We hire out interactive attractions to trade fairs and developer conferences. We want a child-sized boxing humanoid with an Android tablet for its head, which visitors fight while our operator moves it from a desk.

1. We need 20 robots a year. It is a premium product: reliability before an audience matters more than price.
2. Upright with its arms down it stands 0.95 to 1.2 m high. It weighs at most 10 kg, so that one person can carry it.
3. It shuffles forward on level hall floors, ducks, and turns its trunk into a punch, without an overhead line.
4. Its arms copy an operator's guard, jab, cross and uppercut. Reach from shoulder to glove tip is at least 400 mm, guard to full stretch takes at most 1 s, and each hand carries 0.2 kg.
5. A bout lasts three minutes. Five hits on a target on its chest win it, and every hit must be counted.
6. The tablet is given: 260 x 177 x 13 mm, 0.72 kg, 12 V 1.5 A, with its three ports on the robot's right. It must turn 50 degrees each way and lean back 30 degrees toward adult faces. We must be able to swap it quickly.
7. Our desk gives 12 V, 30 A through an XT60 socket, and a stop loop with USB through an RJ45 socket. Without either lead it must last three bouts.
8. A stop at the desk and one on the robot each cut the drives but leave the tablet on. A pulled desk lead does the same. One failed power switch must not defeat a stop.
9. It will be hit and will fall. Leads, boards and tablet must survive that.
10. It is dressed as a fighter in black and red, with padded mitts. Controls are reached without undressing it.
11. The maker is a robotics workshop with general machining, sheet-metal, welding and printing, and suppliers for castings, mouldings, electronics, finishing and sewing.

## Design

**What one foot has to carry**

Boxing is the easy part; standing on one foot while shuffling sets the loads. I budget 8 kg, but my sum of the pieces comes to about 8.8 kg, so I use 8.8. Each leg is about 1.85 kg.

For a height near 1.1 m I choose a 190 mm thigh and shank, with the ankle 60 mm above the floor. The hips are 130 mm apart. On one foot, with the pelvis level, the hip roll holds 5.1 kg at 65 mm and the lifted leg at 130 mm: 5.6 N m. Leaning the pelvis and swinging the arms over the standing foot lowers that.

For the leg I weigh three layouts. A parallelogram saves two servos, but ties the sole's pitch to the pelvis, so the ankle cannot correct a fore-aft tilt. A single knee between links of 212 mm must turn 38 degrees for my guard crouch. Two knees 45 mm apart turn 20 degrees each, which takes half the time at the same servo speed. The load is much the same: with the weight over the ankle, 8.8 kg x 9.81 x 65 mm = 5.6 N m at most on each. I take two knees.

All six roll, pitch and knee axes of a leg get the same bought servo, of 10.6 N m stall and 30 rpm. I count on a fifth of stall without end, 2.1 N m, so one-legged stands are for seconds. On two feet the guard asks 2.8 N m of each knee, so its 20 degrees must become 13: 2.8 x sin 13° / sin 20° = 1.8 N m. From there a step would leave the trailing leg all but straight, so the hips must dip for it; I have still to work out that step so that the feet stay clear of each other. The sole limits the ankle's load. Its rubber pad is 78 mm wide and reaches 66 mm before the ankle and 104 mm behind it, so pitch needs at most 8.8 x 9.81 x 0.104 = 9.0 N m and roll 3.4 N m. A leg swung level asks about 4.4 N m of the hip pitch.

**Hips that do not hang on a servo**

A yaw servo directly over each leg would take that 5.6 N m as bending on its output. Instead the leg hangs on an 8 mm steel spindle in two bearings, 38.6 mm apart in the pelvis plates. Each bearing sees 5.6 / 0.0386 = 145 N, and the spindle 32 x 5600 / (π x 8³) = 111 MPa. A 2.5 N m servo beside it turns the leg through equal gears, and only overcomes friction and inertia.

Below the gears a yoke spans the hip block. Folded from 3 mm sheet, its 34 mm wide bridge would twist about 2.1 degrees over its free 50 mm at 5.6 N m. Milled 6 mm thick it twists 0.3 degrees. So the bridge is milled 6061, and two laser-cut arms are dowelled to its ends.

**Trunk, arms and head**

The waist turns on a 6 N m servo. When someone lifts the robot by its back, pelvis and legs hang below the waist: about 4.7 kg, or 46 N. A washer and a cap clamp the waist bearing's two rings, so this pull spares the servo's output shaft. A post on the pelvis stops the waist at 47 degrees each way, before its leads do.

The shoulders have the same 6 N m servo. A level, stretched arm asks 0.87 kg x 9.81 x 0.17 m plus 0.2 kg x 9.81 x 0.435 m = 2.3 N m, against 1.2 without end. Elbow and arm twist ask about 1 N m of 2.5 N m servos, good for 0.5 without end. The wrist bend asks about 0.3 N m, within its 0.5. The wrist turn can see the same 0.3 with a bent hand, against 0.2 without end and 1 at stall. So the arms rest bent between punches. Thin-section bearings take the bending at shoulder pitch, arm twist and wrist turn; where a fork spans a servo, a small bearing stands opposite the horn.

The head stands in a bearing under the chest's top, and its pan servo gives only torque. The tilt axis lies 64 mm below the tablet's centre and 30 mm behind it. Upright is the worst place: 0.88 kg at 30 mm is 0.26 N m, about half of what that servo holds without end. Upright, the tablet's lower edge clears the neck frame by only 1 mm, so the tilt range runs backward from there. Three hooks hold the tablet against foam, and one screw frees the upper hook for a swap.

**Twenty a year**

No die or mould pays at this volume, and the costume hides most of the frame. Most plates, the brackets and the torso are laser-cut 5052, folded where needed: 1.5 mm for the torso's walls, 2 mm for leg plates and brackets, 3 mm for yoke arms, soles and the torso's floor. Idlers, bearing retainers and the blocks that join crossed servos are turned or milled 6061. Fist, tablet hooks, leg guards and fuse cover are sintered nylon. Servos, bearings, mitts, pack and switches are bought. The costume is laser-cut flat, with seam allowances and notches, and then sewn.

**Power, stops and leads**

A tether alone would tie the show to the desk; a pack alone would end it when flat. I fit both, joined by ideal diodes, with one 30 A fuse behind them. A relay and a pair of MOSFETs in series feed the servos. Both hold themselves through the stop loop and close only at the start button. A red plug closes the loop when the robot runs without the desk lead. The desk then has no stop, so a radio stop must replace this plug, and open the loop if its signal fails. I have still to choose a set with two contacts in series, and to find its supply and a place where it survives falls.

Each leg's supply runs to a board on its thigh, under a guard, where each of those six servos has its own fuse. Leads cross the joints with slack, and pass the waist through lined openings in floor and pelvis. The tablet's three leads loop behind the neck into the back. Tether and desk lead have a clip that takes their pull.

**Building and mending it**

The pelvis comes first. Each leg is built from the foot up, screwed plate by plate, and hung on the pelvis by one M5 screw. The torso grows on its floor, and its front stays open until arms and head are on and their leads plugged in. Ten screws reopen it. The hub's fuses lie behind a two-screw cover in the back, which the jacket leaves open together with controls, sockets and handle.

**Against the brief**

1. Volume: met, with no dies or moulds. Price: not costed. Reliability: not shown; servos, gears and moving leads have still to go through an endurance run.
2. Height: met, 1.08 m. Mass: about 8.8 kg by estimate, to be weighed.
3. Shuffling, ducking and turning: to be tested. Torques stay under stall while the weight is over the standing ankle, but one-legged stands and the 20-degree guard exceed what the servos hold without end, and deep squats are unproven.
4. Reach: met, 465 mm. Speed: to be tested; the elbow opens 98 degrees in 0.3 s without load. The 0.2 kg is held level for seconds only.
5. Hit target: a chest button with a 26 mm cap, wired to the motion board; counting to be tested.
6. Head: met, at least 55 degrees each way and 40 back. Swap: one screw and three plugs; to be tested with the bumper on.
7. Desk plugs: met. Three bouts: 5 Ah lasts 10 minutes even at 30 A, against 9; to be tested.
8. Stops: not met without the desk lead; to be tested, also with one of the two breaks bridged. There is no brake, so a stopped robot sinks; it must crouch before it is switched off. It could topple onto a visitor, so in bouts a second person holds it by a leash, a 0.6 m webbing sling looped through the handle. The brief names only an operator at the desk, so I have still to ask the buyer for this person.
9. Falls: not met yet; to be tested. I assume 10 g on the tablet, whose corners and plugs have no guard. From 1 m that takes 100 mm of give; a rubber bumper gives about 10 mm, which means 100 g. Corners and plugs need one, sized by drop tests that the tablet and its hooks must survive. At 100 g the tablet loads the hooks with 0.72 kg x 981 = 710 N, and I must size them for that first. Only the waist has hard stops; elsewhere the controller limits the angles. A limp fall could tear the leads, so those joints need stops too. Each has still to be placed short of where its lead pulls tight, and sized for the blow.
10. Costume and access to the controls: met.

One trade-off remains. A leg's 20 A fuse lies below its 26.4 A stall sum, so the controller must limit current before the fuse blows. Its limits are to sum to 20 A a leg; shared evenly, that leaves each servo about 10.6 x 20 / 26.4 = 8.0 N m, above the 5.6 N m of a one-legged stand.

Not yet in the model that follows:
- before release: radio stop, bumper, tablet hooks sized for 100 g, joint stops
- during trials: the shallower guard

design.py (build123d, millimetres) builds the pieces and their assembly, and ends with product, the parts list, where each made piece names the folder of its shop programs. Part 1 of 5:

FILE: design.py
"""Tablet-headed boxing humanoid: 29 bus servos in an aluminium frame, dressed in a wrap jacket, trousers and mitts."""
import math
from bisect import bisect
from contextlib import contextmanager
from functools import cache
from itertools import accumulate
from typing import NamedTuple

from build123d import *


ALU, BAR, STEEL, GEAR_ALLOY = "aluminium 5052-H32", "aluminium 6061-T6", "stainless steel 303", "aluminium 7075-T6"
STAINLESS_SHEET = "stainless steel 304"

# ---------------------------------------------------------------- skeleton
# The robot faces -y and its left is +x. Heights of pelvis, torso and jacket count from the hip axes.
SIDES = {"left": 1, "right": -1}
THIGH, KNEE_GAP, SHANK, ANKLE_HEIGHT = 190, 45, 190, 60
HIP_X = 65
SHOULDER_X, SHOULDER_Z = 130, 350  # inside the jacket
TWIST_AT, UPPER_ARM, FOREARM = 110, 180, 285  # from the shoulder roll axis; from the elbow to the glove's tip
TILT_BACK, TILT_UP = 55, 30  # the neck's tilt axis, from the pan axis on the chest's top

# The guard stance, in degrees
CROUCH = 20  # at hip, both knees and ankle
ARM_POSE = {"left": (80, 30, 3, 92), "right": (88, 33, -16, 98)}  # shoulder pitch and roll, twist, elbow
NECK_PAN, NECK_LEAN = 5, 20
HIP_Z = ANKLE_HEIGHT + KNEE_GAP + (THIGH + SHANK) * math.cos(math.radians(CROUCH))

# ---------------------------------------------------------------- stock and holes
PANEL, SHEET, HEAVY = 1.5, 2, 3  # aluminium sheet: torso, brackets, yokes and soles
BEND_R = {PANEL: 1.5, SHEET: 2, HEAVY: 4}
CLEAR = {2: 2.4, 2.5: 2.9, 3: 3.4}  # clearance holes, by thread
CLOSE = {2: 2.2, 2.5: 2.7}  # where the screws also centre the piece
SUNK_HEAD = 2.24  # ISO 10642 head, in thread diameters
PITCH = {2: 0.4, 2.5: 0.45, 3: 0.5, 5: 0.8}
CLINCH_HOLE = 4.2  # M3 self-clinching nuts and standoffs
EDGE = 0.3  # lead-in chamfers
SEAT_FIT = 0.01  # interference of bearings' outer rings (N7)
SLIDE_FIT, PILOT_FIT = 0.01, 0.03  # play of inner rings, which slide on their stubs, hubs and spindles (g6), and of pilots in reamed holes
SHIM = 0.3  # shims are picked from 0.1 to 0.5, so that a bearing has neither end play nor preload


# ---------------------------------------------------------------- servos, bearings and their seats
class Servo(NamedTuple):
    """A bus servo: z is its output axis, the case runs from head (+y) to tail (-y)."""
    name: str
    width: float
    head: float
    tail: float
    thick: float
    horn: float
    circle: float  # the horn's bolt circle
    screw: float  # and its thread
    face_x: float  # M2.5 holes in the front and rear faces
    face_y: tuple
    side_y: tuple  # M2.5 holes in both sides
    side_z: float
    torque: float  # N m, holding, at 12 V
    rpm: float
    amps: float  # at stall
    ratio: int
    idler: tuple  # the bearing opposite the horn

    @property
    def horn_face(self):
        return self.thick / 2 + HORN_GAP + HORN_T

    @property
    def face_holes(self):
        return [(way * self.face_x, y) for y in self.face_y for way in (1, -1)]

    @property
    def side_holes(self):
        return [(y, way * self.side_z) for y in self.side_y for way in (1, -1)]


LARGE_IDLER, SMALL_IDLER = (8, 16, 4), (4, 9, 4)  # 618/8 and 684: bore, outside, width
LARGE = Servo("Large", 40, 13, 48, 41, 28, 22, 2.5, 15, (-20, -42), (-20, -40), 10, 6.0, 63, 4.1, 200, LARGE_IDLER)
LEG = LARGE._replace(name="Leg", torque=10.6, rpm=30, amps=4.4, ratio=272)  # the same size in an aluminium case, geared lower
SMALL = Servo("Small", 36, 11.5, 39.5, 36, 22, 16, 2, 12, (-17, -34), (-15, -31), 8, 2.5, 55, 1.4, 200, SMALL_IDLER)
WRIST = Servo("Wrist", 30, 17, 19, 26, 22, 16, 2, 11.5, (13, -13), (), 0, 1.0, 60, 0.8, 200, SMALL_IDLER)
HORN_GAP, HORN_T, CASE_THREAD, CASE_DEPTH = 0.5, 5, 2.5, 6
HORN_RECESS, HUB_PILOT = (6, 1), (6 - PILOT_FIT, 0.8)  # the recess in a horn, and the hub's pilot that centres the support bearing on it
HORN_BOSS, HORN_EDGE = (10, 1.8), 0.5  # the leg horns' pilot, and the lead-in on horns and idlers
DRIVER_HOLE = 5  # over a small horn's centre screw
TAIL_HOLES = [(x, z) for x in (13, -13) for z in (8, -8)]  # M2.5, in the small servo's tail
SOCKET, SOCKET_Z, PLUG_PROUD = (10, 9, 4.4), 6, 3  # two keyed bus sockets in each tail, three pins at 3 mm (Micro-Fit, 5 A)
PLUG_GRIP = 0.04
YAW_BEARING, YAW_FLANGE = (8, 14, 4), (15.6, 0.8)  # MF148


class Support(NamedTuple):
    """The thin-section bearing that takes the bending off a servo's output. Its inner ring slides on the hub; a shim at the hub's shoulder suits the horn's height."""
    name: str  # of its retainer
    size: str  # of its hub and bearing
    servo: Servo
    bearing: tuple
    wall: float  # the sheet between servo and retainer
    radius: float  # of the retainer
    grip: float  # retainer under the screw heads
    hub: float  # from the horn to the next bracket
    hole: float
    washer: float = 0  # between horn and hub, where the inner ring is clamped

    @property
    def lift(self):
        """From the horn's face to the bearing."""
        return self.washer + SHIM if self.washer else RING_GAP

    @property
    def thick(self):
        return HORN_GAP + HORN_T + self.lift + self.bearing[2] - self.wall

    @property
    def seat(self):
        return self.bearing[1] - SEAT_FIT

    @property
    def lip(self):
        return self.bearing[1] - 2

    @property
    def rim(self):
        return self.bearing[0] / 2 + 1

    @property
    def hub_face(self):
        return self.servo.horn_face + self.hub


RING_GAP, SHIM_PLAY = 0.5, 0.1  # a high horn stays clear of the inner ring; the shims' play on the hub
LARGE_SUPPORT = Support("Large", "Large", LARGE, (30, 37, 4), PANEL, 22, 6, 9.5, CLOSE[2.5])  # 6706
WAIST_SUPPORT = Support("Waist", "Waist", LARGE, (30, 42, 7), HEAVY, 24.5, 4, 13, CLOSE[2.5], 1)  # 6806
SMALL_SUPPORT = Support("Small", "Small", SMALL, (20, 27, 4), 0, 19, 8, 6, CLOSE[2])  # 6704
WRIST_SUPPORT = SMALL_SUPPORT._replace(name="Wrist", servo=WRIST, radius=18)
HEAD_BORE = 5.2  # counterbore for M2.5 heads
# The lower body hangs in the waist bearing when the robot is carried: a washer clamps its inner ring, and a cap its outer ring.
WAIST_WASHER_D, WAIST_CAP_END = 33, -25
WAIST_LUG, LUG_SCREW = (7, 31), (13, 23.5)  # opposite the retainer's tail: its inner edge and its end; the screw that ties cap and lug to the floor
STOP_POST, STOP_POST_Y, WAIST_STOP = (10, 10), -36, 47  # tail and lug meet this post on the pelvis: diameter and height, place, degrees each way

# ---------------------------------------------------------------- legs
INSERT_T, INSERT_CHEEK, INSERT_HIGH = 6, 3, 15
INSERT_GAP = LEG.thick + 0.1  # between the cheeks
INSERT_SPAN = (-16, -47)  # of the cheeks along the servo
INSERT_NOSE, INSERT_BORE, INSERT_GRIP = 9, LARGE_IDLER[0], 4  # the bore centres the roll servo on its stub, or takes the idler pin
INSERT_WINDOW = (0, -29, 18, 28, 4)  # centre, size, corner
PIN_HEAD, PIN_SEAT = (9.6, 1.9), 10  # of the idler pin, and its counterbore in the insert
INSERT_Y = LEG.width / 2 + INSERT_T
ROLL_Y = INSERT_Y + LEG.thick / 2
YOKE_FRONT, YOKE_REAR = -INSERT_Y - HORN_GAP - HORN_T, ROLL_Y + LEG.horn_face
LEG_END_R, LEG_SLOT = 17, 14
THIGH_WAIST = ((36, 21), (140, 21))  # distance from hip or ankle, half width
SHANK_WAIST = ((95, 20), (135, 21))
CROSS_AT, TIE_AT = 105, 150  # from hip or ankle
CROSS_W, CROSS_T, CROSS_PITCH = 26, 6, 16
CROSS_WINDOW = (28, 14, 4)
TIE_D, END_THREAD = 6, 8  # depth of the M3 threads in ties, yokes and cross plates
LEG_SPAN = 2 * LEG.horn_face
KNEE_GUARD, KNEE_WINDOW = 66, (22, 22)  # the knee plates reach past the plugs and their leads, and take a fall
LEG_BOARD, LEG_BOARD_AT = (36, 92), 90  # on the outer thigh plate, from the hip
LEG_SOCKETS = {"feed": (0, -37), "bus": (9, -26), **{k: (7, 10 * k - 27) for k in range(1, 7)}}  # the feed lies flat and faces the hip
FEED_PLUG_END = (-58, 4.2)  # where the cores leave the feed's plug: along the board, and over it
GUARD_SPAN, GUARD_W, GUARD_HIGH, GUARD_WALL, GUARD_TOP = (-54, 48), 41, 36, 1.6, 2  # covers the board and its plugs; its height counts from the thigh plate's inner face
GUARD_POST, GUARD_FOOT, GUARD_GAP = (8, 6.2), 2.4, 0.3  # posts and their bores; under the screws' heads; between skirt and thigh plate
HIP_YOKE_HIGH, HIP_YOKE_W, HIP_YOKE_T, HIP_YOKE_LUG = 40, 34, 6, (12, 10)  # the lugs' length and height
YOKE_SCREW_X, YOKE_DOWEL_X, DOWEL = 5, 12.5, (3, 8)
ANKLE_YOKE_W, ANKLE_YOKE_SKIRT, ANKLE_YOKE_R = 92, 19, 17
CUFF_TONGUE, CUFF_BARB = (12, 21), (18, 4)  # on each upright, for a loop of the trouser cuff: width and height over the axis, and those of its head
ANKLE_YOKE_FOOT, FOOT_SCREW = (76, 14, 24), (32, 17.5)  # its foot's width, and its length between and at the screws; across, and from the upright
FOOT_SCREWS = [(way * FOOT_SCREW[0], y) for y in (YOKE_REAR - FOOT_SCREW[1], YOKE_FRONT + FOOT_SCREW[1]) for way in (1, -1)]
SOLE_SPAN, SOLE_WALL, WALL_GAP = ANKLE_YOKE_W - 2 * HEAVY, ANKLE_YOKE_SKIRT + HEAVY, 0.5  # the sole's two walls close the foot's sides between the uprights
SOLE_L, SOLE_TOE, SOLE_R, PAD_T = 170, -66, 30, 2
SOLE_WINDOWS = ((25, -16, 57), (22, 79, 95))  # half width, from, to
ANKLE_YOKE_HIGH = ANKLE_HEIGHT - HEAVY - PAD_T

# ---------------------------------------------------------------- pelvis
PELVIS_W, PELVIS_FRONT, PELVIS_REAR, PELVIS_R = 168, -60, 56, 26
LOWER_PLATE_Z = 52
UPPER_PLATE_Z = LOWER_PLATE_Z + SHEET + SMALL.thick
PELVIS_TOP = UPPER_PLATE_Z + HEAVY
SPACERS, SPACER_D = [(x, y) for x in (66, -66) for y in (28, -22)], 8
SPIGOT, SPACER_THREAD = (5, 1.5), 9  # the spacers' ends sit in reamed holes, and line up the two plates' bearing seats
GEAR_MODULE, GEAR_TEETH, GEAR_T, GEAR_BACKLASH = 1.5, 22, 7, 0.1
YAW_SEATS = [(HIP_X, 0), (-HIP_X, 0)]
YAW_SERVO_X = HIP_X - GEAR_MODULE * GEAR_TEETH
PINION_SINK, PINION_HEAD, PINION_BORE = 1.5, 4.2, 8  # counterbores for M2 heads
SPINDLE_CIRCLE, SPINDLE_FLANGE, SPINDLE_PILOT = 20, (26, 3.5), (8, 11)  # the pilot passes the wheel into the yoke
SPINDLE_COLLAR, SPINDLE_TAP = 10, 9
BUSH_D, BUSH_BORE = 10, 8.2
BATTERY, BATTERY_Y, STRAP_W = (108, 44, 34), -37, 20
SUPPLY_PLUG_SIZE, DESK_PLUG_SIZE = (16, 8, 16), (12, 8, 22)  # XT60, and RJ45
PACK_SOCKET_Y, XT60_DEEP = -7, 7  # XT60 in the pack's right end; the pack is charged in place, and comes out only when it is worn
PELVIS_SLOT = (38, 24, 26, 5)  # the leads leave the pelvis here: distance behind the waist's axis, size, corner
FLOOR_NOTCH = (-35, 28)  # the torso's floor is open round them over the waist's whole turn: from and to in x, at the rear
NOTCH_R, NOTCH_FRONT = (26.5, 39.5), (4, 23)  # its inner and outer radius; where it begins on the right, and behind the waist servo
EDGING_WALL, EDGING_LIP = 0.8, 1  # the strips that line the slot, the notch and the back's lower edge

# ---------------------------------------------------------------- torso and head
CHEST_W, CHEST_TOP = 106, 407
CHEST_HALF = SMALL.tail + PANEL  # half the depth: the pan servo's tail is screwed to the back
FLOOR_Z = PELVIS_TOP + WAIST_SUPPORT.hub_face - LARGE.thick / 2 - HEAVY
FLOOR_FLANGE, FLOOR_SCREW, SIDE_TAB, TAB_PLAY = 22, 16, 20, 0.2  # each side has a tab in the floor
LID_FLANGE, LID_SCREW, SIDE_FLANGE, SCREW_X = 17, 9, 19, 41
SIDE_SCREW_Z = (CHEST_TOP - 25, 255, FLOOR_Z + 32)
PANEL_SCREW_Z = (CHEST_TOP - LID_SCREW, *SIDE_SCREW_Z, FLOOR_Z + FLOOR_SCREW)  # in front and back
HANDLE_Z, HANDLE_W, HANDLE_T = 195, 20, 1.5  # webbing; so low that the lifting hand lies on the fuse cover, clear of the controls, the leads and the head
HANDLE_LEG, HANDLE_LOOP = (34, 30), (104, 44)  # half span and length of the legs that pass the jacket; outside of the loop for the hand
LEASH_COIL = (90, 102)  # the leash's 1.2 m of webbing, coiled in four turns
CHEST_WINDOW = (26, 140, 220)  # under the jacket, for air and to reach the waist's leads: half width, from, to
BUTTON_Z, BUTTON_D, BUTTON_CAP, BUTTON_HOLE, BUTTON_STROKE = CHEST_TOP - 83, 32, 26, 24, 2
MOUNT_GAP = 1  # under the neck's frame
MOUNT_Z = CHEST_TOP + MOUNT_GAP
# The head stands in a bearing under the chest's top, which is that bearing's cap; the pan servo gives only the torque.
NECK_BEARING, NECK_LIP, NECK_BORE = LARGE_SUPPORT.bearing, 1, 9  # the lip of the retainer and the flange of the hub; the way to the horn's centre screw
NECK_SEAT_Z = CHEST_TOP - PANEL - NECK_BEARING[2]
NECK_WEB = MOUNT_GAP + PANEL  # the hub over the horn, and the collar over the inner ring
NECK_STUDS, NECK_EAR, NECK_SCALLOP = [(x, y) for x in (24.5, -24.5) for y in (26, -26)], 4, (20, 22.5)  # scallops: their radius, and how near they come to the axis
STUD_HOLE, STUD_LENGTH, NUT_M3 = 3, 10, (5.5, 2.4)  # flush-head studs
PAN_Z = MOUNT_Z - NECK_WEB - SMALL.horn_face
PITCH_X = CHEST_W / 2 - PANEL - LARGE.thick / 2
GROMMET_HOLE, GROMMET_BORE, GROMMET_D, GROMMET_LIP = 20, 16, 25, 1.5  # the bus plugs and the USB plug pass
ARM_GROMMET, NECK_GROMMET = (0, 288), (-14, 349)
# What the operator reaches through the opening in the jacket's back
SWITCH_AT, SWITCH_CUTOUT = (17, 354), (19.2, 12.9)
STOP_AT, STOP_HOLE, STOP_CAP, STOP_STROKE = (0, 328), 16, 30, 3
START_AT, START_HOLE, CHARGE_AT, CHARGE_HOLE = (26, 326), 12, (-26, 326), 8
INLET_AT, INLET_NOSE, INLET_FLANGE, INLET_PITCH = (15, 302), (18.4, 10.4), (34, 16, 3), 25  # XT60 for the tether
JACK_AT, JACK_BODY, JACK_DEEP = (-20, 302), (16, 14, 20), 14  # RJ45 for the desk's lead
PANEL_PLAY, BARB = 0.2, 0.5
BOARD_T, BOARD_R, BOARD_HOLE, BOARD_EDGE, STANDOFF = 1.6, 2, 3.2, 4, 8
HUB_BOARD, HUB_Z = (68, 120), 230
FUSE_WINDOW, FUSE_COVER = (29, 180, 275), (11, 1.6)  # the hub's fuses face the rear: half width, from, to; room inside their cover, and its wall
COVER_LUG, COVER_SCREWS = (10, 2), [(0, FUSE_WINDOW[1] - 7), (0, FUSE_WINDOW[2] + 7)]  # width and thickness
HUB_LAMPS, SIGHT_HOLE = [(-22.5, 42), (-22.5, 36)], 3  # red and green, on the hub's back; seen through the cover
VENT_Z, VENT = FLOOR_Z + 22, (20, 5)
CLIP_W, CLIP_T, CLIP_REACH = 10, 0.8, 6  # P-clips: the band, and from the screw to the loop's inside
HARNESS_CLIP, HARNESS_CLIP_AT = 10, (1, 152)  # bore and screw: holds the waist's leads inside the back
TETHER_CLIP, TETHER_CLIP_Z = 6.4, PANEL_SCREW_Z[3]  # takes the pull of tether and desk lead off their plugs
SIDE_BOARD, SIDE_BOARD_Z = (58, 76), 215
HUB_SOCKETS = {"tether": (26, -42), "battery": (-26, -42), "right leg": (-26, -6), "left leg": (26, -6), "right bus": (-29, 9), "left bus": (29, 9),
               "charge": (-28, 38), "tablet": (-19, 52), "motion": (-9, 52), "stop": (-0.5, 52), "switch": (8, 52), "panel": (18.5, 52),
               **{name: (11 * k - 2, 23) for k, name in enumerate(("right arm", "yaw", "neck", "waist", "left arm"), -2)},
               **{name: (11 * k - 16.5, 38) for k, name in enumerate(("right shoulder roll", "right shoulder pitch", "left shoulder pitch", "left shoulder roll"))}}
MOTION_SOCKETS = {"hub": (-11, 31), "button": (11, 31), "bridge": (20, -10), "sensor": (11, -31)}
BRIDGE_SOCKETS = {"host": (-14, 31), "service": (-1, 31), "motion": (-20, -10), "desk": (-12, -31)}  # in the front half, away from the hub's plugs
SENSOR, SENSOR_AT, SENSOR_PITCH = (22, 30), (-33, -23), 22
SENSOR_SCREWS = [(0, SENSOR_PITCH / 2), (0, -SENSOR_PITCH / 2)]
TABLET, TABLET_R, SCREEN = (260, 177, 13), 10, (218, 136)
TABLET_PORTS = ((131, 6, 6, 28), (119, 10, 7, 28), (102, 15, 8, 38))  # charge, micro-USB, USB: height on the edge, plug's width, thickness, length
TILT_ON_TABLET, CRADLE_LIP, CRADLE_PLAY = 25, 12, 0.5
CRADLE_PAD, CRADLE_GAP = 4, 3  # foam, and what the hooks squeeze it to
CRADLE_BAR_Y, CRADLE_HOOK_X, CRADLE_ARM, CRADLE_SPINE, CRADLE_TOP = 50, 70, 24, 44, TABLET[1] + CRADLE_PLAY
HOOK_W, HOOK_T, HOOK_LIP, HOOK_LEG, HOOK_SCREW, PAD_AT = 16, 2.5, 4, 16, 10, 26  # the last four count from the tablet's edge
HOOKS = [Pos(CRADLE_HOOK_X, 0), Pos(-CRADLE_HOOK_X, 0), Pos(0, CRADLE_TOP) * Rot(0, 0, 180)]
FRAME_W, FRAME_Y, FRAME_HIGH, FRAME_BAR = 58, (-20, 14), 8, 4  # the open frame on the chest's top: from and to in y, and its bars
FRAME_FLOOR, FRAME_WINDOW, FRAME_EYE = 3, 8, 11  # the bridge over the hub, the window on each side of it, and the hole in its middle
FRAME_TAIL_W, FORK_W = 48, 28
FORK_SCREWS = [(x, TILT_BACK + y) for x in (12, -12) for y in (8, -8)]

# ---------------------------------------------------------------- arms
SHOULDER_W = 34
SHOULDER_SPACER, SPACER_PILOT, SPACER_BORE = 19, 2, (12, 13)
HUB_SOCKET = (6, SPACER_PILOT + 0.5)  # takes the spacer's pilot
SHOULDER_REACH = SHOULDER_X - PITCH_X - LARGE_SUPPORT.hub_face - SHOULDER_SPACER
HOLDER_AT = 124  # the twist hub's face, from the shoulder
TWIST_SERVO_AT = HOLDER_AT - SMALL_SUPPORT.hub_face
RETAINER_AT = TWIST_SERVO_AT + SMALL.thick / 2
RETAINER_SCREWS, ARM_PLATE_W, ARM_WINDOW = (14.5, -25.5), 32, 20
HOLDER_W, HOLDER_PLAY, ELBOW_W, ELBOW_REACH = 28, 0.3, 30, 44
WRIST_SPAN, WRIST_W, BEND_AT = 2 * SMALL.horn_face, 34, 160  # the hand bends this far from the elbow
WRIST_AT = ELBOW_REACH + WRIST.thick / 2 + WRIST_SUPPORT.hub_face
WRIST_PLATE_Z, WRIST_PLATE_T, WRIST_PLATE_PITCH = 131, 5, 24  # the cross plate under the hand's servo, from the elbow
WRIST_PLATE_WINDOW = (16, 33, 4)
PADDLE_Z, PADDLE_PALM, PADDLE_CHIN = (173, 232), 44, (28, 192)  # the fist; its side walls slope from this far out up to this height
PADDLE_WALL, PADDLE_PLAY, PADDLE_MOUTH = 2, 0.1, 212  # the palm is open up to here, for the servo's lead
WRIST_BEND = (-30, 70)  # back, and toward the palm
STRAP_Z, STRAP_T = (86, 129), 1.5
GLOVE_ROOM = WRIST_SPAN / 2 + SHEET + 2  # half the width inside it, past the screw heads
FINGER_STRAP_Z, FINGER_STRAP_W = {"left": 211, "right": 216}, 42  # what lies in the foam is sewn in
FINGER_STRAP_HALF = {"left": 37, "right": GLOVE_ROOM}
GLOVES = {"left": [(124, -28, -14, 31, 3), (150, -31, -3, 39, 3), (190, -35, 5, 46, 3), (225, -38, 16, 51, 2.8), (243, -38, 32, 53, 2.6),
                   (254, -35, 56, 52, 2.5), (265, -30, 61, 49, 2.4), (277, -17, 51, 38, 2.2), (283, -2, 37, 22, 2), (FOREARM, 14, 22, 4, 2)],
          "right": [(116, -23, -8, 24, 3), (150, -28, 5, 34, 3), (190, -36, 17, 42, 2.8), (212, -40, 33, 45, 2.6), (232, -41, 58, 46, 2.5),
                    (252, -39, 63, 46, 2.4), (269, -30, 55, 40, 2.3), (280, -15, 38, 26, 2.1), (FOREARM, 8, 16, 4, 2)]}
GLOVE_SLANT, GLOVE_SHIFT = {"left": (-9, 0, 13), "right": (0, 0, 0)}, {"left": 5, "right": 0}  # about the top of the fist, and across it

# ---------------------------------------------------------------- costume
# The costume is cut flat to the patterns below, and sewn. The rows after them give each panel as it hangs on the robot, with even waves for its folds
SEAM, HEM, CASING, BOUND = 10, 20, 35, 0  # cloth outside the stitching line: a seam, a hem folded twice, the casing of an elastic, an edge under binding
NOTCH = 3  # marks the middle of each straight seam
LEG_CUT = (380, 610, 340, 110)  # width, length, inseam, crotch: the elastics gather it to half at waist and ankle
BACK_CUT, SIDE_SEAM, SCOOP_R = (150, 55), 150, 30  # half width, height to the yokes; from the waist to the armhole; radius in armhole and neck
YOKE_CUT = (330, 60, 285)  # length to the shoulder, shoulder seam, height at the neck
FRONT_CUT, LAPEL_CUT = 275, {"left": [(80, 0), (20, 60)], "right": [(100, 0), (105, 90)]}  # length, and the bound edge
SLEEVE_CUT = (185, 205, 290, 150)  # half the cuff, half the girth, outer and inner seam
SKIRT_CUT = {"back": (250, 430, 140), "left": (150, 245, 170), "right": (175, 270, 145)}  # width at the waist and at the hem, length
CLOTH, BINDING, LAP = 0.4, 1.2, 0.2  # cloth, a binding on it, and the air between two layers
GATHER = 0.75  # a panel's sections lie closer at its ends
TROUSER_SEAM_Y = -10  # the jacket's side seams lie on y = 0
ARMHOLE_X, FRONT_SEAM_X, FRONT_TOP, COLLAR_Z = 122, 58, 376, 402  # each front is two panels
WAIST_Z, SASH_W, JACKET_HEM_Z = 119, 22, 113
WAIST = (74, 66, 59, 4.4)  # half width, depth before and behind the side seam, fullness
# The jacket's body, which is wider than the armholes that are cut from it: height, the same four sizes, folds, and x of the left and the right lapel's edge
JACKET = [(JACKET_HEM_Z - 5, *WAIST, 0, -36, -14), (131, *WAIST, 0, -2, 19), (150, 88, 71, 64, 3.5, 2, 22, 42), (185, 106, 72, 65, 3.4, 3, 40, 46), (225, 117, 69, 65, 3.3, 3, 42, 30),
          (254, 123, 66, 64, 3, 2, 40, 18), (280, 141, 64, 63, 3, 1, 41, 5), (320, 156, 62, 62, 3, 0.5, 41, -19), (355, 151, 58, 59, 3.1, 0, 43, -41),
          (378, 135, 53, 57, 3.3, 0, 49, -51), (392, 113, 42, 56, 3.6, 0, 53.5, -53.5), (397, 92, 28, 56, 4.4, 0, 53.5, -53.5),
          (COLLAR_Z, 65, 4, 56, 5, 0, 53.5, -53.5)]
BACK_OPENING = (37, 165)  # over the controls, sockets, fuse cover and handle, between the two yokes: half width, lower edge
# The lapels roll in toward the chest, the right one under the left: depth of the edge at the top, its lean outward to the waist, width and fullness of the roll
LAPELS = {"left": (46, 2.8, 12, 0.5), "right": (42.5, 0, 56, 2)}
# The skirt, which is tied over the jacket's waist: height, half width, depth before and behind the side seam, fullness, folds
SKIRT_WAIST = (*[v + CLOTH for v in WAIST[:3]], WAIST[3])
SKIRT = [(-36, 152, 101, 124, 4.4, 4), (-5, 148, 91, 118, 4.6, 3.5), (38, 143, 85, 108, 4.6, 3), (62, 124, 79, 96, 4.6, 2), (91, 100, 71, 77, 4.6, 0.5),
         (100, 88.5, 68, 69, 4.6, 0), (106, *SKIRT_WAIST, 0), (WAIST_Z + SASH_W / 2 + 2, *SKIRT_WAIST, 0)]
# Its panels hang askew, hitched up on the right hip: the hem's slope, the heights of hem and top at x = 0, and where each flap ends along its hem
SKIRT_PANELS = {"back": (7, 6, 119, None), "left": (0, -14, 126, -32), "right": (19, -25, 100, 4)}
FLAP_OVER = CLOTH + BINDING + 2 * LAP + 1  # the left flap lies this far before the right one
WAISTBAND_Z, WAISTBAND_TOP, BAND_T = (80, 96), 99, 2
WAISTBAND = (87, 53, 69, 6)  # half width, depth before and behind the seam, fullness
ANKLE_BAND_Z, ANKLE_BAND = (71, 81), (52, 26.5, 87.5, 4.5)
# Trouser legs: height above the floor, inseam, side seam, depth before and behind the seam, fullness, folds
TROUSER_HEM = [(z, HIP_X - ANKLE_BAND[0], HIP_X + ANKLE_BAND[0], *ANKLE_BAND[1:], 0) for z in ANKLE_BAND_Z]
SEAT = [(462, -50, 140, 74, 110, 4.6, 0), (500, -90, 137, 67, 108, 5, 0), (521, -95, 112, 59, 88, 5, 0),
        *[(HIP_Z + z, -WAISTBAND[0], *WAISTBAND, 0) for z in WAISTBAND_Z]]
TROUSERS = {
    "left": [*TROUSER_HEM, (104, 8, 126, 48, 104, 3.2, 2), (140, 8, 130, 84, 94, 2.7, 6), (200, 5, 138, 140, 92, 2.6, 8), (265, 3, 140, 156, 98, 2.6, 8),
             (330, 3, 141, 138, 106, 2.6, 8), (380, -2, 141, 112, 112, 2.8, 7), (430, -26, 141, 84, 114, 3.6, 3), *SEAT],
    "right": [*TROUSER_HEM, (102, 14, 167, 52, 128, 2.7, 2), (120, 19, 160, 68, 114, 2.5, 4), (140, 22, 143, 86, 92, 2.4, 6), (195, 17, 153, 138, 108, 2.5, 8), (265, 4, 160, 162, 120, 2.8, 7),
              (330, 3, 164, 144, 128, 2.7, 8), (380, -2, 166, 112, 136, 2.8, 7), (428, -24, 164, 86, 138, 3.3, 3), *SEAT]}
# Sleeves, in plan from the shoulder, along the arm and outward: inner seam point, outer seam point, height and fullness above and below the seam, folds
SLEEVE_ANGLE, SLEEVE_Z, CUFF_AT = 30, 322, 155
SLEEVE_ROOT = (-47.8, 47.5, 65, 72.6, 3.1, 2.35, 0)  # where it is set into the armhole: y of its front and its back, and the last five of these
SLEEVES = {
    "left": [(54, -25, -16, 40, 64, 88, 3, 2.5, 1.5), (76, -29, 30, 50, 57, 96, 2.9, 2.7, 3.5), (112, -31, 98, 54, 48, 101, 2.7, 2.7, 3.5), (CUFF_AT + 3, -33, CUFF_AT + 3, 63, 42, 93, 2.6, 2.6, 0)],
    "right": [(54, -25, -16, 40, 64, 86, 3, 2.4, 1.5), (76, -30, 30, 50, 62, 87, 2.7, 2.6, 3.5), (112, -32, 104, 70, 59, 84, 2, 2.2, 3), (CUFF_AT, -34, CUFF_AT, 42, 59, 84, 2.9, 2.3, 0)]}
POCKET = (18, 32, 425, 488)  # its mouth on the right hip: y and z, from and to
LAPEL_W, EDGE_W = 12, 5  # the bindings of the lapels, round their rolls, and of the skirt
LAPEL_CORD = [(-49, 379), (-22, 363), (5, 353), (42, 344)]  # holds the jacket's fronts together over the button
CUFF_W = (4, 19)  # of the binding, at the top and at the bottom
KNOT_X = 19

LOW = (Align.CENTER, Align.CENTER, Align.MIN)
HIGH = (Align.CENTER, Align.CENTER, Align.MAX)
UP, DOWN = (0, 0, 1), (0, 0, -1)
FLIP = Rot(0, 180, 0)  # the other face of a servo or sheet, y kept


# ================================================================ shared features
def bolt_circle(d, count=4):
    return [(d / 2 * math.cos(a), d / 2 * math.sin(a)) for a in (math.radians(45 + 360 * k / count) for k in range(count))]


def board_holes(size):
    return [(i * (size[0] / 2 - BOARD_EDGE), j * (size[1] / 2 - BOARD_EDGE)) for i in (1, -1) for j in (1, -1)]


def holes(points, d, at=(0, 0)):
    with BuildSketch() as s:
        with Locations(*[(at[0] + x, at[1] + y) for x, y in points]):
            Circle(d / 2)
    return s.sketch


def centre_hole(servo, at=(0, 0)):
    """The seat of a leg horn's boss, or the way to another horn's centre screw; on the idler's side it is smaller than the bearing's inner ring."""
    return holes([at], DRIVER_HOLE if servo is SMALL else HORN_BOSS[0])


def horn_holes(servo):
    return holes(bolt_circle(servo.circle), CLEAR[servo.screw]) + centre_hole(servo)


def pad(x0, x1, y0, y1, r=0):
    with BuildSketch() as s:
        with Locations(((x0 + x1) / 2, (y0 + y1) / 2)):
            RectangleRounded(abs(x1 - x0), abs(y1 - y0), r) if r else Rectangle(abs(x1 - x0), abs(y1 - y0))
    return s.sketch


def tangent(point, y, r):
    """Where a line from point (x > 0) touches the circle of radius r about (0, y), on its +x side."""
    dx, dy = point[0], point[1] - y
    a = math.atan2(dy, dx) - math.copysign(math.acos(r / math.hypot(dx, dy)), dy)
    return r * math.cos(a), y + r * math.sin(a)


def lug(corners, y, r):
    """A symmetric outline that rises through corners (+x side) to a round end about (0, y)."""
    side = [*corners, tangent(corners[-1], y, r)]
    other = [(-x, v) for x, v in side[::-1]]
    with BuildSketch() as s:
        with BuildLine():
            Polyline(*other, *side)
            ThreePointArc(side[-1], (0, y + r), other[0])
        make_face()
    return s.sketch


def bend(x, y0, y1, t, way=1):
    """A square bend up from a sheet on z = 0, to a flange whose inner face is at way * x."""
    r = BEND_R[t]
    with BuildPart() as p:
        with BuildSketch(Plane.XZ.offset(-y1)):
            with Locations((way * (x - r), r + t)):
                Circle(r + t)
                Circle(r, mode=Mode.SUBTRACT)
            add(pad(way * (x - r), way * (x + 2 * t), -t, r + t), mode=Mode.INTERSECT)
        extrude(amount=y1 - y0)
    return p.part


def channel(span, t, y0, y1, base, flange):
    """A U of sheet: the base sketch on z = 0, and the flange sketch (y, z) twice, span apart, on bends from y0 to y1."""
    with BuildPart() as p:
        extrude(base, amount=t, dir=(0, 0, 1))
        for way in (1, -1):
            add(bend(span / 2, y0, y1, t, way))
            extrude(Plane.YZ.offset(way * span / 2) * flange, amount=t, dir=(way, 0, 0))
    return p.part


def flange(y0, y1, t, high, r=2):
    """A plain flange from the end of its bend to high, with round corners."""
    with BuildSketch() as s:
        add(pad(y0, y1, t + BEND_R[t], high))
        fillet(s.vertices().group_by(Axis.Y)[-1], r)
    return s.sketch


def web(span, t, y0, y1):
    """The flat between the two bends of a U."""
    return pad(BEND_R[t] - span / 2, span / 2 - BEND_R[t], y0, y1)


def turned(profile):
    with BuildPart() as p:
        with BuildSketch(Plane.XZ):
            Polygon(*profile, align=None)
        revolve(axis=Axis.Z)
    return p.part


def tapped_hole(d, depth):
    """A blind thread from z = 0 down, with the tap drill's run-out and point."""
    core, end = (d - PITCH[d]) / 2, depth + 3 * PITCH[d]
    return turned([(0, 0), (d / 2, 0), (d / 2, -depth), (core, -depth), (core, -end), (0, -end - 0.6 * core)])


def facing(origin, z, y):
    """The place whose z and y axes point that way."""
    return Plane(origin, x_dir=Vector(y).cross(Vector(z)), z_dir=z).location


def mouths(face, points):
    return [face * Pos(x, y) for x, y in points]


def horn_mouths(servo, face):
    return mouths(face, bolt_circle(servo.circle, 8 if servo is LEG else 4))


def fork_mouths(servo, high, y=0, t=SHEET):
    """On the outer faces of a U that spans a servo."""
    return [at for way in (1, -1) for at in horn_mouths(servo, facing((way * (servo.horn_face + t), y, high), (way, 0, 0), UP))]


def countersunk(blank, places, d, t):
    """The blank with holes through t for countersunk screws, whose cones leave a joint no play."""
    r, rim = CLEAR[d] / 2, SUNK_HEAD * d / 2
    hole = turned([(0, 0), (rim, 0), (r, r - rim), (r, -t), (0, -t)])
    with BuildPart() as p:
        add(blank)
        with Locations(*places):
            add(hole, mode=Mode.SUBTRACT)
    return p.part


# ================================================================ bought parts
def stub_end(bearing):
    """The end of a profile: an idler's stub. It has no shoulder, so the idler floats 0.5 each way and suits a fork that is bent narrow or wide."""
    r, top = (bearing[0] - SLIDE_FIT) / 2, HORN_GAP + bearing[2]
    return [(r, 0), (r, top - EDGE), (r - EDGE, top), (0, top)]


def make_servo_case(servo):
    half = servo.thick / 2
    with BuildPart() as p:
        extrude(pad(-servo.width / 2, servo.width / 2, -servo.tail, servo.head, 2.5), amount=half, both=True)
        for z in (half - 7.6, 7 - half):  # seams of the gear cover and the rear cover
            with BuildSketch(Plane.XY.offset(z)):
                add(pad(-servo.width, servo.width, -2 * servo.tail, servo.tail))
                add(pad(0.4 - servo.width / 2, servo.width / 2 - 0.4, 0.4 - servo.tail, servo.head - 0.4, 2.1), mode=Mode.SUBTRACT)
            extrude(amount=0.6, mode=Mode.SUBTRACT)
        add(Pos(0, 0, -half) * FLIP * turned([(0, 0), *stub_end(servo.idler)]))
        with Locations((0, 0, half)):
            Cylinder(4.03, 12, align=HIGH, mode=Mode.SUBTRACT)
        with Locations(*case_holes(servo)):
            Cylinder(CASE_THREAD / 2, CASE_DEPTH, align=HIGH, mode=Mode.SUBTRACT)
        with Locations(*[(0, -servo.tail, way * SOCKET_Z) for way in (1, -1)]):
            Box(SOCKET[0], 2 * SOCKET[1], SOCKET[2], mode=Mode.SUBTRACT)
    return p.part


def case_holes(servo):
    """The mouths of the case's M2.5 holes, z pointing out."""
    out = [facing((x, y, way * servo.thick / 2), (0, 0, way), (0, 1, 0)) for way in (1, -1) for x, y in servo.face_holes]
    out += [facing((way * servo.width / 2, y, z), (way, 0, 0), (0, 1, 0)) for way in (1, -1) for y, z in servo.side_holes]
    return out + [facing((x, -servo.tail, z), (0, -1, 0), (0, 0, 1)) for x, z in TAIL_HOLES if servo is SMALL]


def make_servo_horn(servo):
    """The output shaft with its horn, in the case's coordinates."""
    top, rim, boss, recess = servo.horn_face, servo.horn / 2, (HORN_BOSS[0] - PILOT_FIT) / 2, HORN_RECESS[0] / 2
    if servo is LEG:
        centre = [(boss, top), (boss, top + HORN_BOSS[1] - EDGE), (boss - EDGE, top + HORN_BOSS[1]), (0, top + HORN_BOSS[1])]
    else:
        centre = [(recess, top), (recess, top - HORN_RECESS[1]), (0, top - HORN_RECESS[1])]
    with BuildPart() as p:
        add(turned([(0, top - 17), (4, top - 17), (4, top - HORN_T), (rim, top - HORN_T), (rim, top - HORN_EDGE), (rim - HORN_EDGE, top), *centre]))
        extrude(Plane.XY.offset(top) * holes(bolt_circle(servo.circle, 8), servo.screw), amount=-HORN_T, mode=Mode.SUBTRACT)
    return p.part


def make_bus_plug():
    """In the socket's coordinates, from its floor; one corner is cut as the key."""
    w, deep, t = SOCKET
    with BuildPart() as p:
        with BuildSketch(Plane.XZ) as s:
            Rectangle(w, t + PLUG_GRIP)
            chamfer(s.vertices()[0], 1.2)
        extrude(amount=deep + PLUG_PROUD)
    return p.part


def make_line_plug(wide, thick, length):
    """A plug on the end of a lead, which enters at z = 0."""
    with BuildPart() as p:
        extrude(pad(-wide / 2, wide / 2, -thick / 2, thick / 2, 2), amount=length)
        extrude(Plane.XY.offset(length) * pad(1 - wide / 2, wide / 2 - 1, 1 - thick / 2, thick / 2 - 1, 1), amount=-8, mode=Mode.SUBTRACT)
    return p.part


def make_ring(bore, d, length):
    with BuildPart() as p:
        Cylinder(d / 2, length, align=LOW)
        Cylinder(bore / 2, length, align=LOW, mode=Mode.SUBTRACT)
    return p.part


def make_inner_ring(bearing):
    bore, d, width = bearing
    return make_ring(bore, bore + 0.32 * (d - bore), width)


def make_outer_ring(bearing, rim=None):
    bore, d, width = bearing
    with BuildPart() as p:
        add(make_ring(bore + 0.32 * (d - bore) + 0.2, d, width))
        if rim:
            add(make_ring(d, *rim))
    return p.part


def make_screw(standard, d, length):
    head, high, key = {("ISO7380", 2.5): (4.7, 1.4, 1.5), ("ISO7380", 3): (5.7, 1.65, 2), ("ISO7380", 5): (9.5, 2.75, 3),
                       ("ISO4762", 2): (3.8, 2, 1.5), ("ISO4762", 2.5): (4.5, 2.5, 2), ("ISO4762", 3): (5.5, 3, 2.5)}[standard, d]
    crown = [(head / 2, high)] if standard == "ISO4762" else [(head / 2, 0.3 * high), (0.28 * head, high)]
    with BuildPart() as p:
        add(turned([(0, -length), (d / 2, -length), (d / 2, 0), (head / 2, 0), *crown, (0, high)]))
        with BuildSketch(Plane.XY.offset(high)):
            RegularPolygon(key / 2, 6, major_radius=False)
        extrude(amount=-0.6 * high, mode=Mode.SUBTRACT)
    return p.part


def make_sunk_screw(d, length):
    rim = SUNK_HEAD * d / 2
    with BuildPart() as p:
        add(turned([(0, -length), (d / 2, -length), (d / 2, d / 2 - rim), (rim, 0), (0, 0)]))
        with BuildSketch():
            RegularPolygon(0.3 * d, 6, major_radius=False)
        extrude(amount=-0.4 * d, mode=Mode.SUBTRACT)
    return p.part


def make_flange_screw():
    """ISO 7380-2, M3 x 8."""
    with BuildPart() as p:
        add(make_screw("ISO7380", 3, 8))
        Cylinder(3.45, 0.6, align=LOW)
    return p.part


def make_dowel():
    with BuildPart() as p:
        Cylinder(DOWEL[0] / 2, DOWEL[1], align=LOW)
        chamfer(p.edges().filter_by(GeomType.CIRCLE), EDGE)
    return p.part


def make_clinch_nut():
    return turned([(1.5, -0.9), (CLINCH_HOLE / 2, -0.9), (CLINCH_HOLE / 2, 0), (3.15, 0), (3.15, 1.5), (1.5, 1.5)])


def make_grommet():
    a, b, c = GROMMET_BORE / 2, GROMMET_HOLE / 2, GROMMET_D / 2
    return turned([(a, -GROMMET_LIP), (c - 1, -GROMMET_LIP), (c, 0), (b, 0), (b, PANEL), (c, PANEL), (c - 1, PANEL + GROMMET_LIP), (a, PANEL + GROMMET_LIP)])


def cable_slot(slot):
    y, wide, deep, r = slot
    return pad(-wide / 2, wide / 2, y - deep / 2, y + deep / 2, r)


def make_edging(opening, t, within=None):
    """A U-section strip round an opening in a sheet that lies on z = 0, or along the part of its edge that is within a sketch."""
    inner, outer = offset(opening, -EDGING_WALL), offset(opening, EDGING_LIP)
    with BuildPart() as p:
        extrude(Plane.XY.offset(-EDGING_LIP) * (outer - opening), amount=EDGING_LIP, dir=UP)
        extrude(Plane.XY.offset(-EDGING_LIP) * (opening - inner), amount=t + 2 * EDGING_LIP, dir=UP)
        extrude(Plane.XY.offset(t) * (outer - opening), amount=EDGING_LIP, dir=UP)
        if within:
            extrude(within, amount=2 * t, both=True, mode=Mode.INTERSECT)
    return p.part


def make_floor_edging():
    return make_edging(floor_notch(), HEAVY, pad(-CHEST_W, CHEST_W, 0, FLOOR_SPAN / 2 - BEND_R[HEAVY]))


def make_back_edging():
    """Along the back's lower edge, across the floor's notch."""
    x0, x1 = FLOOR_NOTCH[0] + EDGING_LIP, FLOOR_NOTCH[1] - EDGING_LIP
    with BuildPart() as p:
        extrude(Plane.XY.offset(-EDGING_WALL) * pad(x0, x1, FLOOR_Z - EDGING_WALL, FLOOR_Z + 2 * HEAVY), amount=PANEL + 2 * EDGING_WALL)
        extrude(pad(x0, x1, FLOOR_Z, CHEST_TOP), amount=PANEL, mode=Mode.SUBTRACT)
    return p.part


def clip_centre(bore):
    return -CLIP_REACH - bore / 2, 0, CLIP_T + bore / 2


def make_clip(bore):
    """A P-clip on z = 0, with its screw at the origin; the leads run along y."""
    x, _, z = clip_centre(bore)
    with BuildPart() as p:
        with BuildSketch(Plane.XZ):
            add(pad(x, CLIP_W / 2, 0, 2 * CLIP_T))
            with Locations((x, z)):
                Circle(bore / 2 + CLIP_T)
                Circle(bore / 2, mode=Mode.SUBTRACT)
        extrude(amount=CLIP_W / 2, both=True)
        extrude(holes([(0, 0)], CLEAR[3]), amount=2 * CLIP_T, mode=Mode.SUBTRACT)
    return p.part


def make_stud():
    with BuildPart() as p:
        Cylinder(STUD_HOLE / 2, STUD_LENGTH, align=LOW)
        chamfer(p.edges().group_by(Axis.Z)[-1], EDGE)
    return p.part


def make_shim(bearing):
    """Touches the inner ring only."""
    return make_ring(bearing[0] + SHIM_PLAY, bearing[0] + 2, SHIM)


def make_button_body():
    """z = 0 is the chest's face."""
    with BuildPart() as p:
        add(turned([(0, -18), (BUTTON_HOLE / 2, -18), (BUTTON_HOLE / 2, 0), (BUTTON_D / 2, 0), (BUTTON_D / 2, 2.5), (BUTTON_D / 2 - 1, 3.5), (BUTTON_CAP / 2 + 0.1, 3.5),
                    (BUTTON_CAP / 2 + 0.1, 1), (9.1, 1), (9.1, -10), (0, -10)]))
        with Locations((3, 0, -18), (-3, 0, -18)):
            Box(0.6, 2.8, 6, align=HIGH)
    return p.part

def make_button_cap():
    low = 1 + BUTTON_STROKE
    return turned([(0, low - 11), (9, low - 11), (9, low), (BUTTON_CAP / 2, low), (BUTTON_CAP / 2, low + 1.5), (BUTTON_CAP / 2 - 1, low + 2.3), (0, low + 2.8)])


def make_nut(d, flats, high):
    with BuildPart() as p:
        with BuildSketch():
            RegularPolygon(flats / 2, 6, major_radius=False)
            Circle(d / 2, mode=Mode.SUBTRACT)
        extrude(amount=high)
    return p.part


def make_stop_body():
    """z = 0 is the back's outer face, as for the start button and the sockets."""
    r = STOP_HOLE / 2
    with BuildPart() as p:
        add(turned([(0, -22), (r, -22), (r, 0), (r + 3, 0), (r + 3, 6), (5.1, 6), (5.1, -8), (0, -8)]))
        with Locations((3, 0, -22), (-3, 0, -22)):
            Box(0.6, 2.8, 5, align=HIGH)
    return p.part


def make_stop_cap():
    low, r = 6 + STOP_STROKE, STOP_CAP / 2
    return turned([(0, low - 14), (5, low - 14), (5, low), (r, low), (r, low + 8), (r - 4, low + 12), (0, low + 13)])


def make_start_button():
    r = START_HOLE / 2
    with BuildPart() as p:
        add(turned([(0, -10), (r, -10), (r, -PANEL - 3), (r + BARB, -PANEL), (r, -PANEL), (r, 0), (r + 1.5, 0), (r + 1.5, 2), (r - 1.5, 2), (r - 1.5, 4), (0, 4)]))
        with Locations((2.5, 0, -10), (-2.5, 0, -10)):
            Box(0.6, 2.8, 4, align=HIGH)
    return p.part


def make_charge_socket():
    with BuildPart() as p:
        add(turned([(0, -13), (3.25, -13), (3.25, -8), (CHARGE_HOLE / 2, -8), (CHARGE_HOLE / 2, 0), (5, 0), (5, 2), (2.8, 2), (2.8, -7), (1, -7), (1, 1), (0, 1)]))
    return p.part


def plug_pocket(size):
    return pad(-size[0] / 2, size[0] / 2, (PLUG_GRIP - size[1]) / 2, (size[1] - PLUG_GRIP) / 2, 2)


INLET_SCREWS = [(INLET_PITCH / 2, 0), (-INLET_PITCH / 2, 0)]


def make_tether_socket():
    w, h, t = INLET_FLANGE
    with BuildPart() as p:
        Box(*INLET_NOSE, 12, align=HIGH)
        extrude(Plane.XY.offset(-PANEL) * (pad(-w / 2, w / 2, -h / 2, h / 2, 3) - holes(INLET_SCREWS, 3)), amount=t, dir=DOWN)
        extrude(plug_pocket(SUPPLY_PLUG_SIZE), amount=-XT60_DEEP, mode=Mode.SUBTRACT)
        with Locations((3.6, 0, -12), (-3.6, 0, -12)):
            Cylinder(2.2, 4, align=HIGH)
    return p.part


def make_desk_socket():
    w, h, deep = JACK_BODY
    with BuildPart() as p:
        Box(w, h, deep, align=HIGH)
        Box(w + 2, h + 2, 1.5, align=LOW)
        with BuildSketch(Plane.XZ):
            Polygon((-w / 2, -PANEL - 3), (w / 2, -PANEL - 3), (w / 2 + BARB, -PANEL), (-w / 2 - BARB, -PANEL), align=None)
        extrude(amount=3, both=True)
        extrude(plug_pocket(DESK_PLUG_SIZE), amount=JACK_DEEP, both=True, mode=Mode.SUBTRACT)
    return p.part


def make_handle():
    """A loop of webbing with an eyelet in each end; z = 0 is the back's outer face."""
    (half, leg), (wide, deep), end = HANDLE_LEG, HANDLE_LOOP, SCREW_X + 6

    def loop(less):
        with BuildSketch() as s:
            add(pad(less - half, half - less, -less, leg + deep / 2))
            add(pad(less - wide / 2, wide / 2 - less, leg + less, leg + deep - less, 12 - less))
            fillet(s.vertices().filter_by(lambda v: abs(abs(v.X) - half + less) + abs(v.Y - leg - less) < 0.01), 3 + less)
        return s.sketch

    with BuildPart() as p:
        extrude(Plane.XZ * (loop(0) + pad(-end, end, 0, HANDLE_T) - loop(HANDLE_T)), amount=HANDLE_W / 2, both=True)
        extrude(holes([(SCREW_X, 0), (-SCREW_X, 0)], CLEAR[3]), amount=HANDLE_T, mode=Mode.SUBTRACT)
    return p.part


def make_switch():
    with BuildPart() as p:
        Box(21, 15, 2, align=LOW)
        Box(19, 12.7, 11, align=HIGH)
        with BuildSketch(Plane.XZ):
            Polygon((-8, 2), (8, 2), (8, 5), (-8, 3), align=None)
        extrude(amount=5, both=True)
        with Locations((3.5, 0, -11), (-3.5, 0, -11)):
            Box(0.8, 4.8, 6, align=HIGH)
    return p.part


PACK_SOCKET = facing((-BATTERY[0] / 2, PACK_SOCKET_Y, BATTERY[2] / 2), (-1, 0, 0), (0, 1, 0))


def make_battery():
    with BuildPart() as p:
        Box(*BATTERY, align=LOW)
        fillet(p.edges().filter_by(Axis.X), 2)
        extrude(PACK_SOCKET * plug_pocket(SUPPLY_PLUG_SIZE), amount=-XT60_DEEP, mode=Mode.SUBTRACT)
    return p.part


def make_battery_strap():
    """Round the battery and through two slots of the plate under it."""
    half = BATTERY[1] / 2
    with BuildPart() as p:
        with BuildSketch(Plane.YZ):
            add(pad(-half - 1, half + 1, -SHEET - 1, BATTERY[2] + 1, 1))
            add(pad(-half, half, -SHEET, BATTERY[2]), mode=Mode.SUBTRACT)
        extrude(amount=STRAP_W / 2, both=True)
    return p.part


def make_sensor():
    with BuildPart() as p:
        Box(*SENSOR, BOARD_T, align=LOW)
        extrude(holes(SENSOR_SCREWS, BOARD_HOLE), amount=BOARD_T, mode=Mode.SUBTRACT)
        with Locations((2, 0, BOARD_T)):
            Box(4, 4, 1, align=LOW)
        with Locations((-7.5, 0, BOARD_T)):
            Box(4.5, 10, 6, align=LOW)
    return p.part


def make_tablet():
    """The back is z = 0, the lower edge y = 0."""
    w, h, t = TABLET
    with BuildPart() as p:
        extrude(pad(-w / 2, w / 2, 0, h, TABLET_R), amount=t)
        fillet(p.edges().group_by(Axis.Z)[0], 3)
        fillet(p.edges().group_by(Axis.Z)[-1], 1.5)
        extrude(Plane.XY.offset(t) * pad(-SCREEN[0] / 2, SCREEN[0] / 2, (h - SCREEN[1]) / 2, (h + SCREEN[1]) / 2), amount=-1, mode=Mode.SUBTRACT)
        with Locations((75, h - 10, t)):  # front camera
            Cylinder(2, 0.5, align=HIGH, mode=Mode.SUBTRACT)
        for y, wide, thick, _ in TABLET_PORTS:
            with Locations((-w / 2, y, t / 2 + 0.5)):
                Box(16, wide - 3, thick - 3.5, mode=Mode.SUBTRACT)
    return p.part


def make_screen():
    with BuildPart() as p:
        Box(*SCREEN, 1, align=HIGH)
    return p.part


def make_plug(wide, thick, length):
    """Its tongue points to -z."""
    with BuildPart() as p:
        extrude(pad(-wide / 2, wide / 2, -thick / 2, thick / 2, 2.8), amount=0.65 * length)
        with Locations((0, 0, 0.65 * length)):
            Cone(thick / 2 - 0.5, 1.8, 0.35 * length, align=LOW)
        Box(wide - 3, thick - 3.5 + PLUG_GRIP, 8, align=HIGH)
    return p.part


# ================================================================ joints' own pieces
def idler_profile(servo):
    r, seat, lip, deep = servo.horn / 2, (servo.idler[1] - SEAT_FIT) / 2, servo.idler[1] / 2 - 1, servo.idler[2]
    return [(seat + EDGE, 0), (r - EDGE, 0), (r, EDGE), (r, HORN_T - HORN_EDGE), (r - HORN_EDGE, HORN_T), (lip, HORN_T), (lip, deep), (seat, deep), (seat, EDGE)]


def idler(servo):
    """Opposite the horn, with the same bolt circle, on a ball bearing."""
    with BuildPart() as p:
        add(turned(idler_profile(servo)))
        extrude(holes(bolt_circle(servo.circle), servo.screw), amount=HORN_T, mode=Mode.SUBTRACT)
    return p.part


def drilled_end(d, depth, top):
    """The end of a profile: a blind hole down from top, with the drill's point."""
    return [(d / 2, top), (d / 2, top - depth), (0, top - depth - 0.3 * d)]


def pilot_end(d, length):
    """The start of a profile: a pilot below z = 0."""
    return [(0, -length), (d / 2 - EDGE, -length), (d / 2, EDGE - length), (d / 2, 0)]


def hub_profile(support):
    """z = 0 lies on the horn, or on the washer; the shoulder bears on the shim."""
    r, rim, top = (support.bearing[0] - SLIDE_FIT) / 2, support.rim, support.hub - support.washer
    journal = support.lift - support.washer + support.bearing[2] + SHIM
    return [*pilot_end(HUB_PILOT[0], HUB_PILOT[1] + support.washer), (r - EDGE, 0), (r, EDGE), (r, journal), (rim, journal), (rim, top - EDGE), (rim - EDGE, top), *drilled_end(*HUB_SOCKET, top)]


def hub(support):
    with BuildPart() as p:
        add(turned(hub_profile(support)))
        extrude(holes(bolt_circle(support.servo.circle), support.hole), amount=support.hub, mode=Mode.SUBTRACT)
    return p.part


def retainer_outline(support):
    servo = support.servo
    half, end = servo.face_x + 4.5, servo.face_y[1] - 5
    if servo is WRIST:
        return pad(-WRIST_W / 2, WRIST_W / 2, -support.radius, support.radius, 2)
    if servo is SMALL:  # as wide as the roll servo, to join the upper arm's plates
        return pad(-LARGE.width / 2, LARGE.width / 2, end, support.radius, 2)
    with BuildSketch() as s:
        add(lug([(half, end), (half, servo.face_y[0] - 4)], 0, support.radius))
        fillet(s.vertices().group_by(Axis.Y)[0], 3)
        if support is WAIST_SUPPORT:
            add(pad(WAIST_LUG[0], half, 0, WAIST_LUG[1]))
            fillet(s.vertices().filter_by(lambda v: 0 < v.Y < WAIST_LUG[1] - 1 and min(abs(v.X - half), abs(v.X - WAIST_LUG[0])) < 0.01), 5.5)
            fillet(s.vertices().group_by(Axis.Y)[-1], 1)
    return s.sketch


def cap_screws(support):
    """The two servo screws beside the waist's bearing, and the lug's."""
    return [*support.servo.face_holes[:2], LUG_SCREW] if support is WAIST_SUPPORT else []


def sunk_screws(support):
    """The servo screws whose heads lie in the retainer."""
    return [at for at in support.servo.face_holes if at not in cap_screws(support)]


def retainer_window(support):
    servo = support.servo
    return None if servo is WRIST else pad(5 - servo.face_x, servo.face_x - 5, servo.face_y[1] - 1, -support.radius - 1, 3.5)


def retainer(support):
    """Screwed through the wall into the servo's face; the bearing sits against its lip."""
    outside, wide = support.seat, support.bearing[2]
    with BuildPart() as p:
        extrude(retainer_outline(support), amount=support.thick, dir=(0, 0, 1))
        if retainer_window(support):
            extrude(retainer_window(support), amount=support.thick, mode=Mode.SUBTRACT)
        with Locations((0, 0, support.thick)):
            CounterBoreHole(support.lip / 2, outside / 2, wide)
            with Locations(*sunk_screws(support)):
                CounterBoreHole(CLEAR[2.5] / 2, HEAD_BORE / 2, support.thick - support.grip)
        if cap_screws(support):
            extrude(holes(cap_screws(support), CLEAR[2.5]), amount=support.thick, mode=Mode.SUBTRACT)
        chamfer([e for e in p.edges().group_by(Axis.Z)[-1].filter_by(GeomType.CIRCLE) if abs(e.radius - outside / 2) < 0.01], EDGE)
    return p.part


def retainer_edge_holes():
    return [facing((way * LARGE.width / 2, y, SMALL_SUPPORT.thick / 2), (way, 0, 0), (0, 1, 0)) for way in (1, -1) for y in RETAINER_SCREWS]


def make_small_retainer():
    with BuildPart() as p:
        add(retainer(SMALL_SUPPORT))
        with Locations(*retainer_edge_holes()):
            add(tapped_hole(3, END_THREAD), mode=Mode.SUBTRACT)
    return p.part


def make_large_retainer():
    return retainer(LARGE_SUPPORT)


def make_waist_retainer():
    return retainer(WAIST_SUPPORT)


def make_wrist_retainer():
    return retainer(WRIST_SUPPORT)


def make_large_idler():
    return idler(LARGE)


def make_small_idler():
    return idler(SMALL)


def make_large_hub():
    return hub(LARGE_SUPPORT)


def make_waist_hub():
    return hub(WAIST_SUPPORT)


def make_small_hub():
    return hub(SMALL_SUPPORT)


CAP_MOUTHS = mouths(Pos(0, 0, SHEET), cap_screws(WAIST_SUPPORT))


def waist_cap_blank():
    """Lies on the retainer and on the bearing's outer ring."""
    with BuildPart() as p:
        with BuildSketch():
            add(retainer_outline(WAIST_SUPPORT))
            add(pad(-LARGE.width, LARGE.width, -2 * LARGE.tail, WAIST_CAP_END), mode=Mode.SUBTRACT)
            Circle(WAIST_SUPPORT.lip / 2 - 1, mode=Mode.SUBTRACT)
        extrude(amount=SHEET, dir=UP)
    return p.part


def make_waist_cap():
    return countersunk(waist_cap_blank(), CAP_MOUTHS, 2.5, SHEET)


def make_waist_washer():
    with BuildPart() as p:
        with BuildSketch():
            Circle(WAIST_WASHER_D / 2)
            Circle(HORN_RECESS[0] / 2 + 0.1, mode=Mode.SUBTRACT)
            add(holes(bolt_circle(LARGE.circle), CLEAR[2.5]), mode=Mode.SUBTRACT)
        extrude(amount=WAIST_SUPPORT.washer)
    return p.part


def make_stop_post():
    d, high = STOP_POST
    with BuildPart() as p:
        Cylinder(d / 2, high, align=LOW)
        chamfer(p.edges().filter_by(GeomType.CIRCLE), EDGE)
        Cylinder(1.5, high, align=LOW, mode=Mode.SUBTRACT)  # M3
    return p.part


# ================================================================ leg
def insert_outline():
    half = INSERT_GAP / 2 + INSERT_CHEEK
    return lug([(half, INSERT_SPAN[1]), (half, INSERT_SPAN[0])], 0, INSERT_NOSE)


def insert_window():
    x, y, w, h, r = INSERT_WINDOW
    return pad(x - w / 2, x + w / 2, y - h / 2, y + h / 2, r)


CHEEK_HOLE_Z = INSERT_T + LEG.width / 2 - LEG.face_x


def make_insert():
    """Its cheeks grip the pitch servo; its back takes the roll servo or the idler pin."""
    with BuildPart() as p:
        extrude(insert_outline(), amount=INSERT_T, dir=(0, 0, 1))
        for way in (1, -1):
            extrude(pad(way * INSERT_GAP / 2, way * (INSERT_GAP / 2 + INSERT_CHEEK), *INSERT_SPAN), amount=INSERT_HIGH)
        extrude(insert_window(), amount=INSERT_T, mode=Mode.SUBTRACT)
        with Locations((0, 0, INSERT_T)):
            CounterBoreHole(INSERT_BORE / 2, PIN_SEAT / 2, INSERT_T - INSERT_GRIP)
            with Locations(*LEG.face_holes):
                CounterBoreHole(CLEAR[2.5] / 2, HEAD_BORE / 2, INSERT_T - INSERT_GRIP)
        extrude(Plane.YZ * holes([(y, CHEEK_HOLE_Z) for y in LEG.face_y], CLEAR[2.5]), amount=LEG.thick, both=True, mode=Mode.SUBTRACT)
    return p.part


def idler_pin_profile():
    """z = 0 is the insert's back; the pin goes in from the inside up to its head, which the pitch servo then shuts in."""
    d, head, top = INSERT_BORE - SLIDE_FIT, PIN_HEAD[0] / 2, INSERT_GRIP + PIN_HEAD[1]
    return [*pilot_end(d, HORN_GAP + LEG.idler[2])[:-1], (d / 2, INSERT_GRIP), (head, INSERT_GRIP), (head, top), (0, top)]


def make_idler_pin():
    return turned(idler_pin_profile())
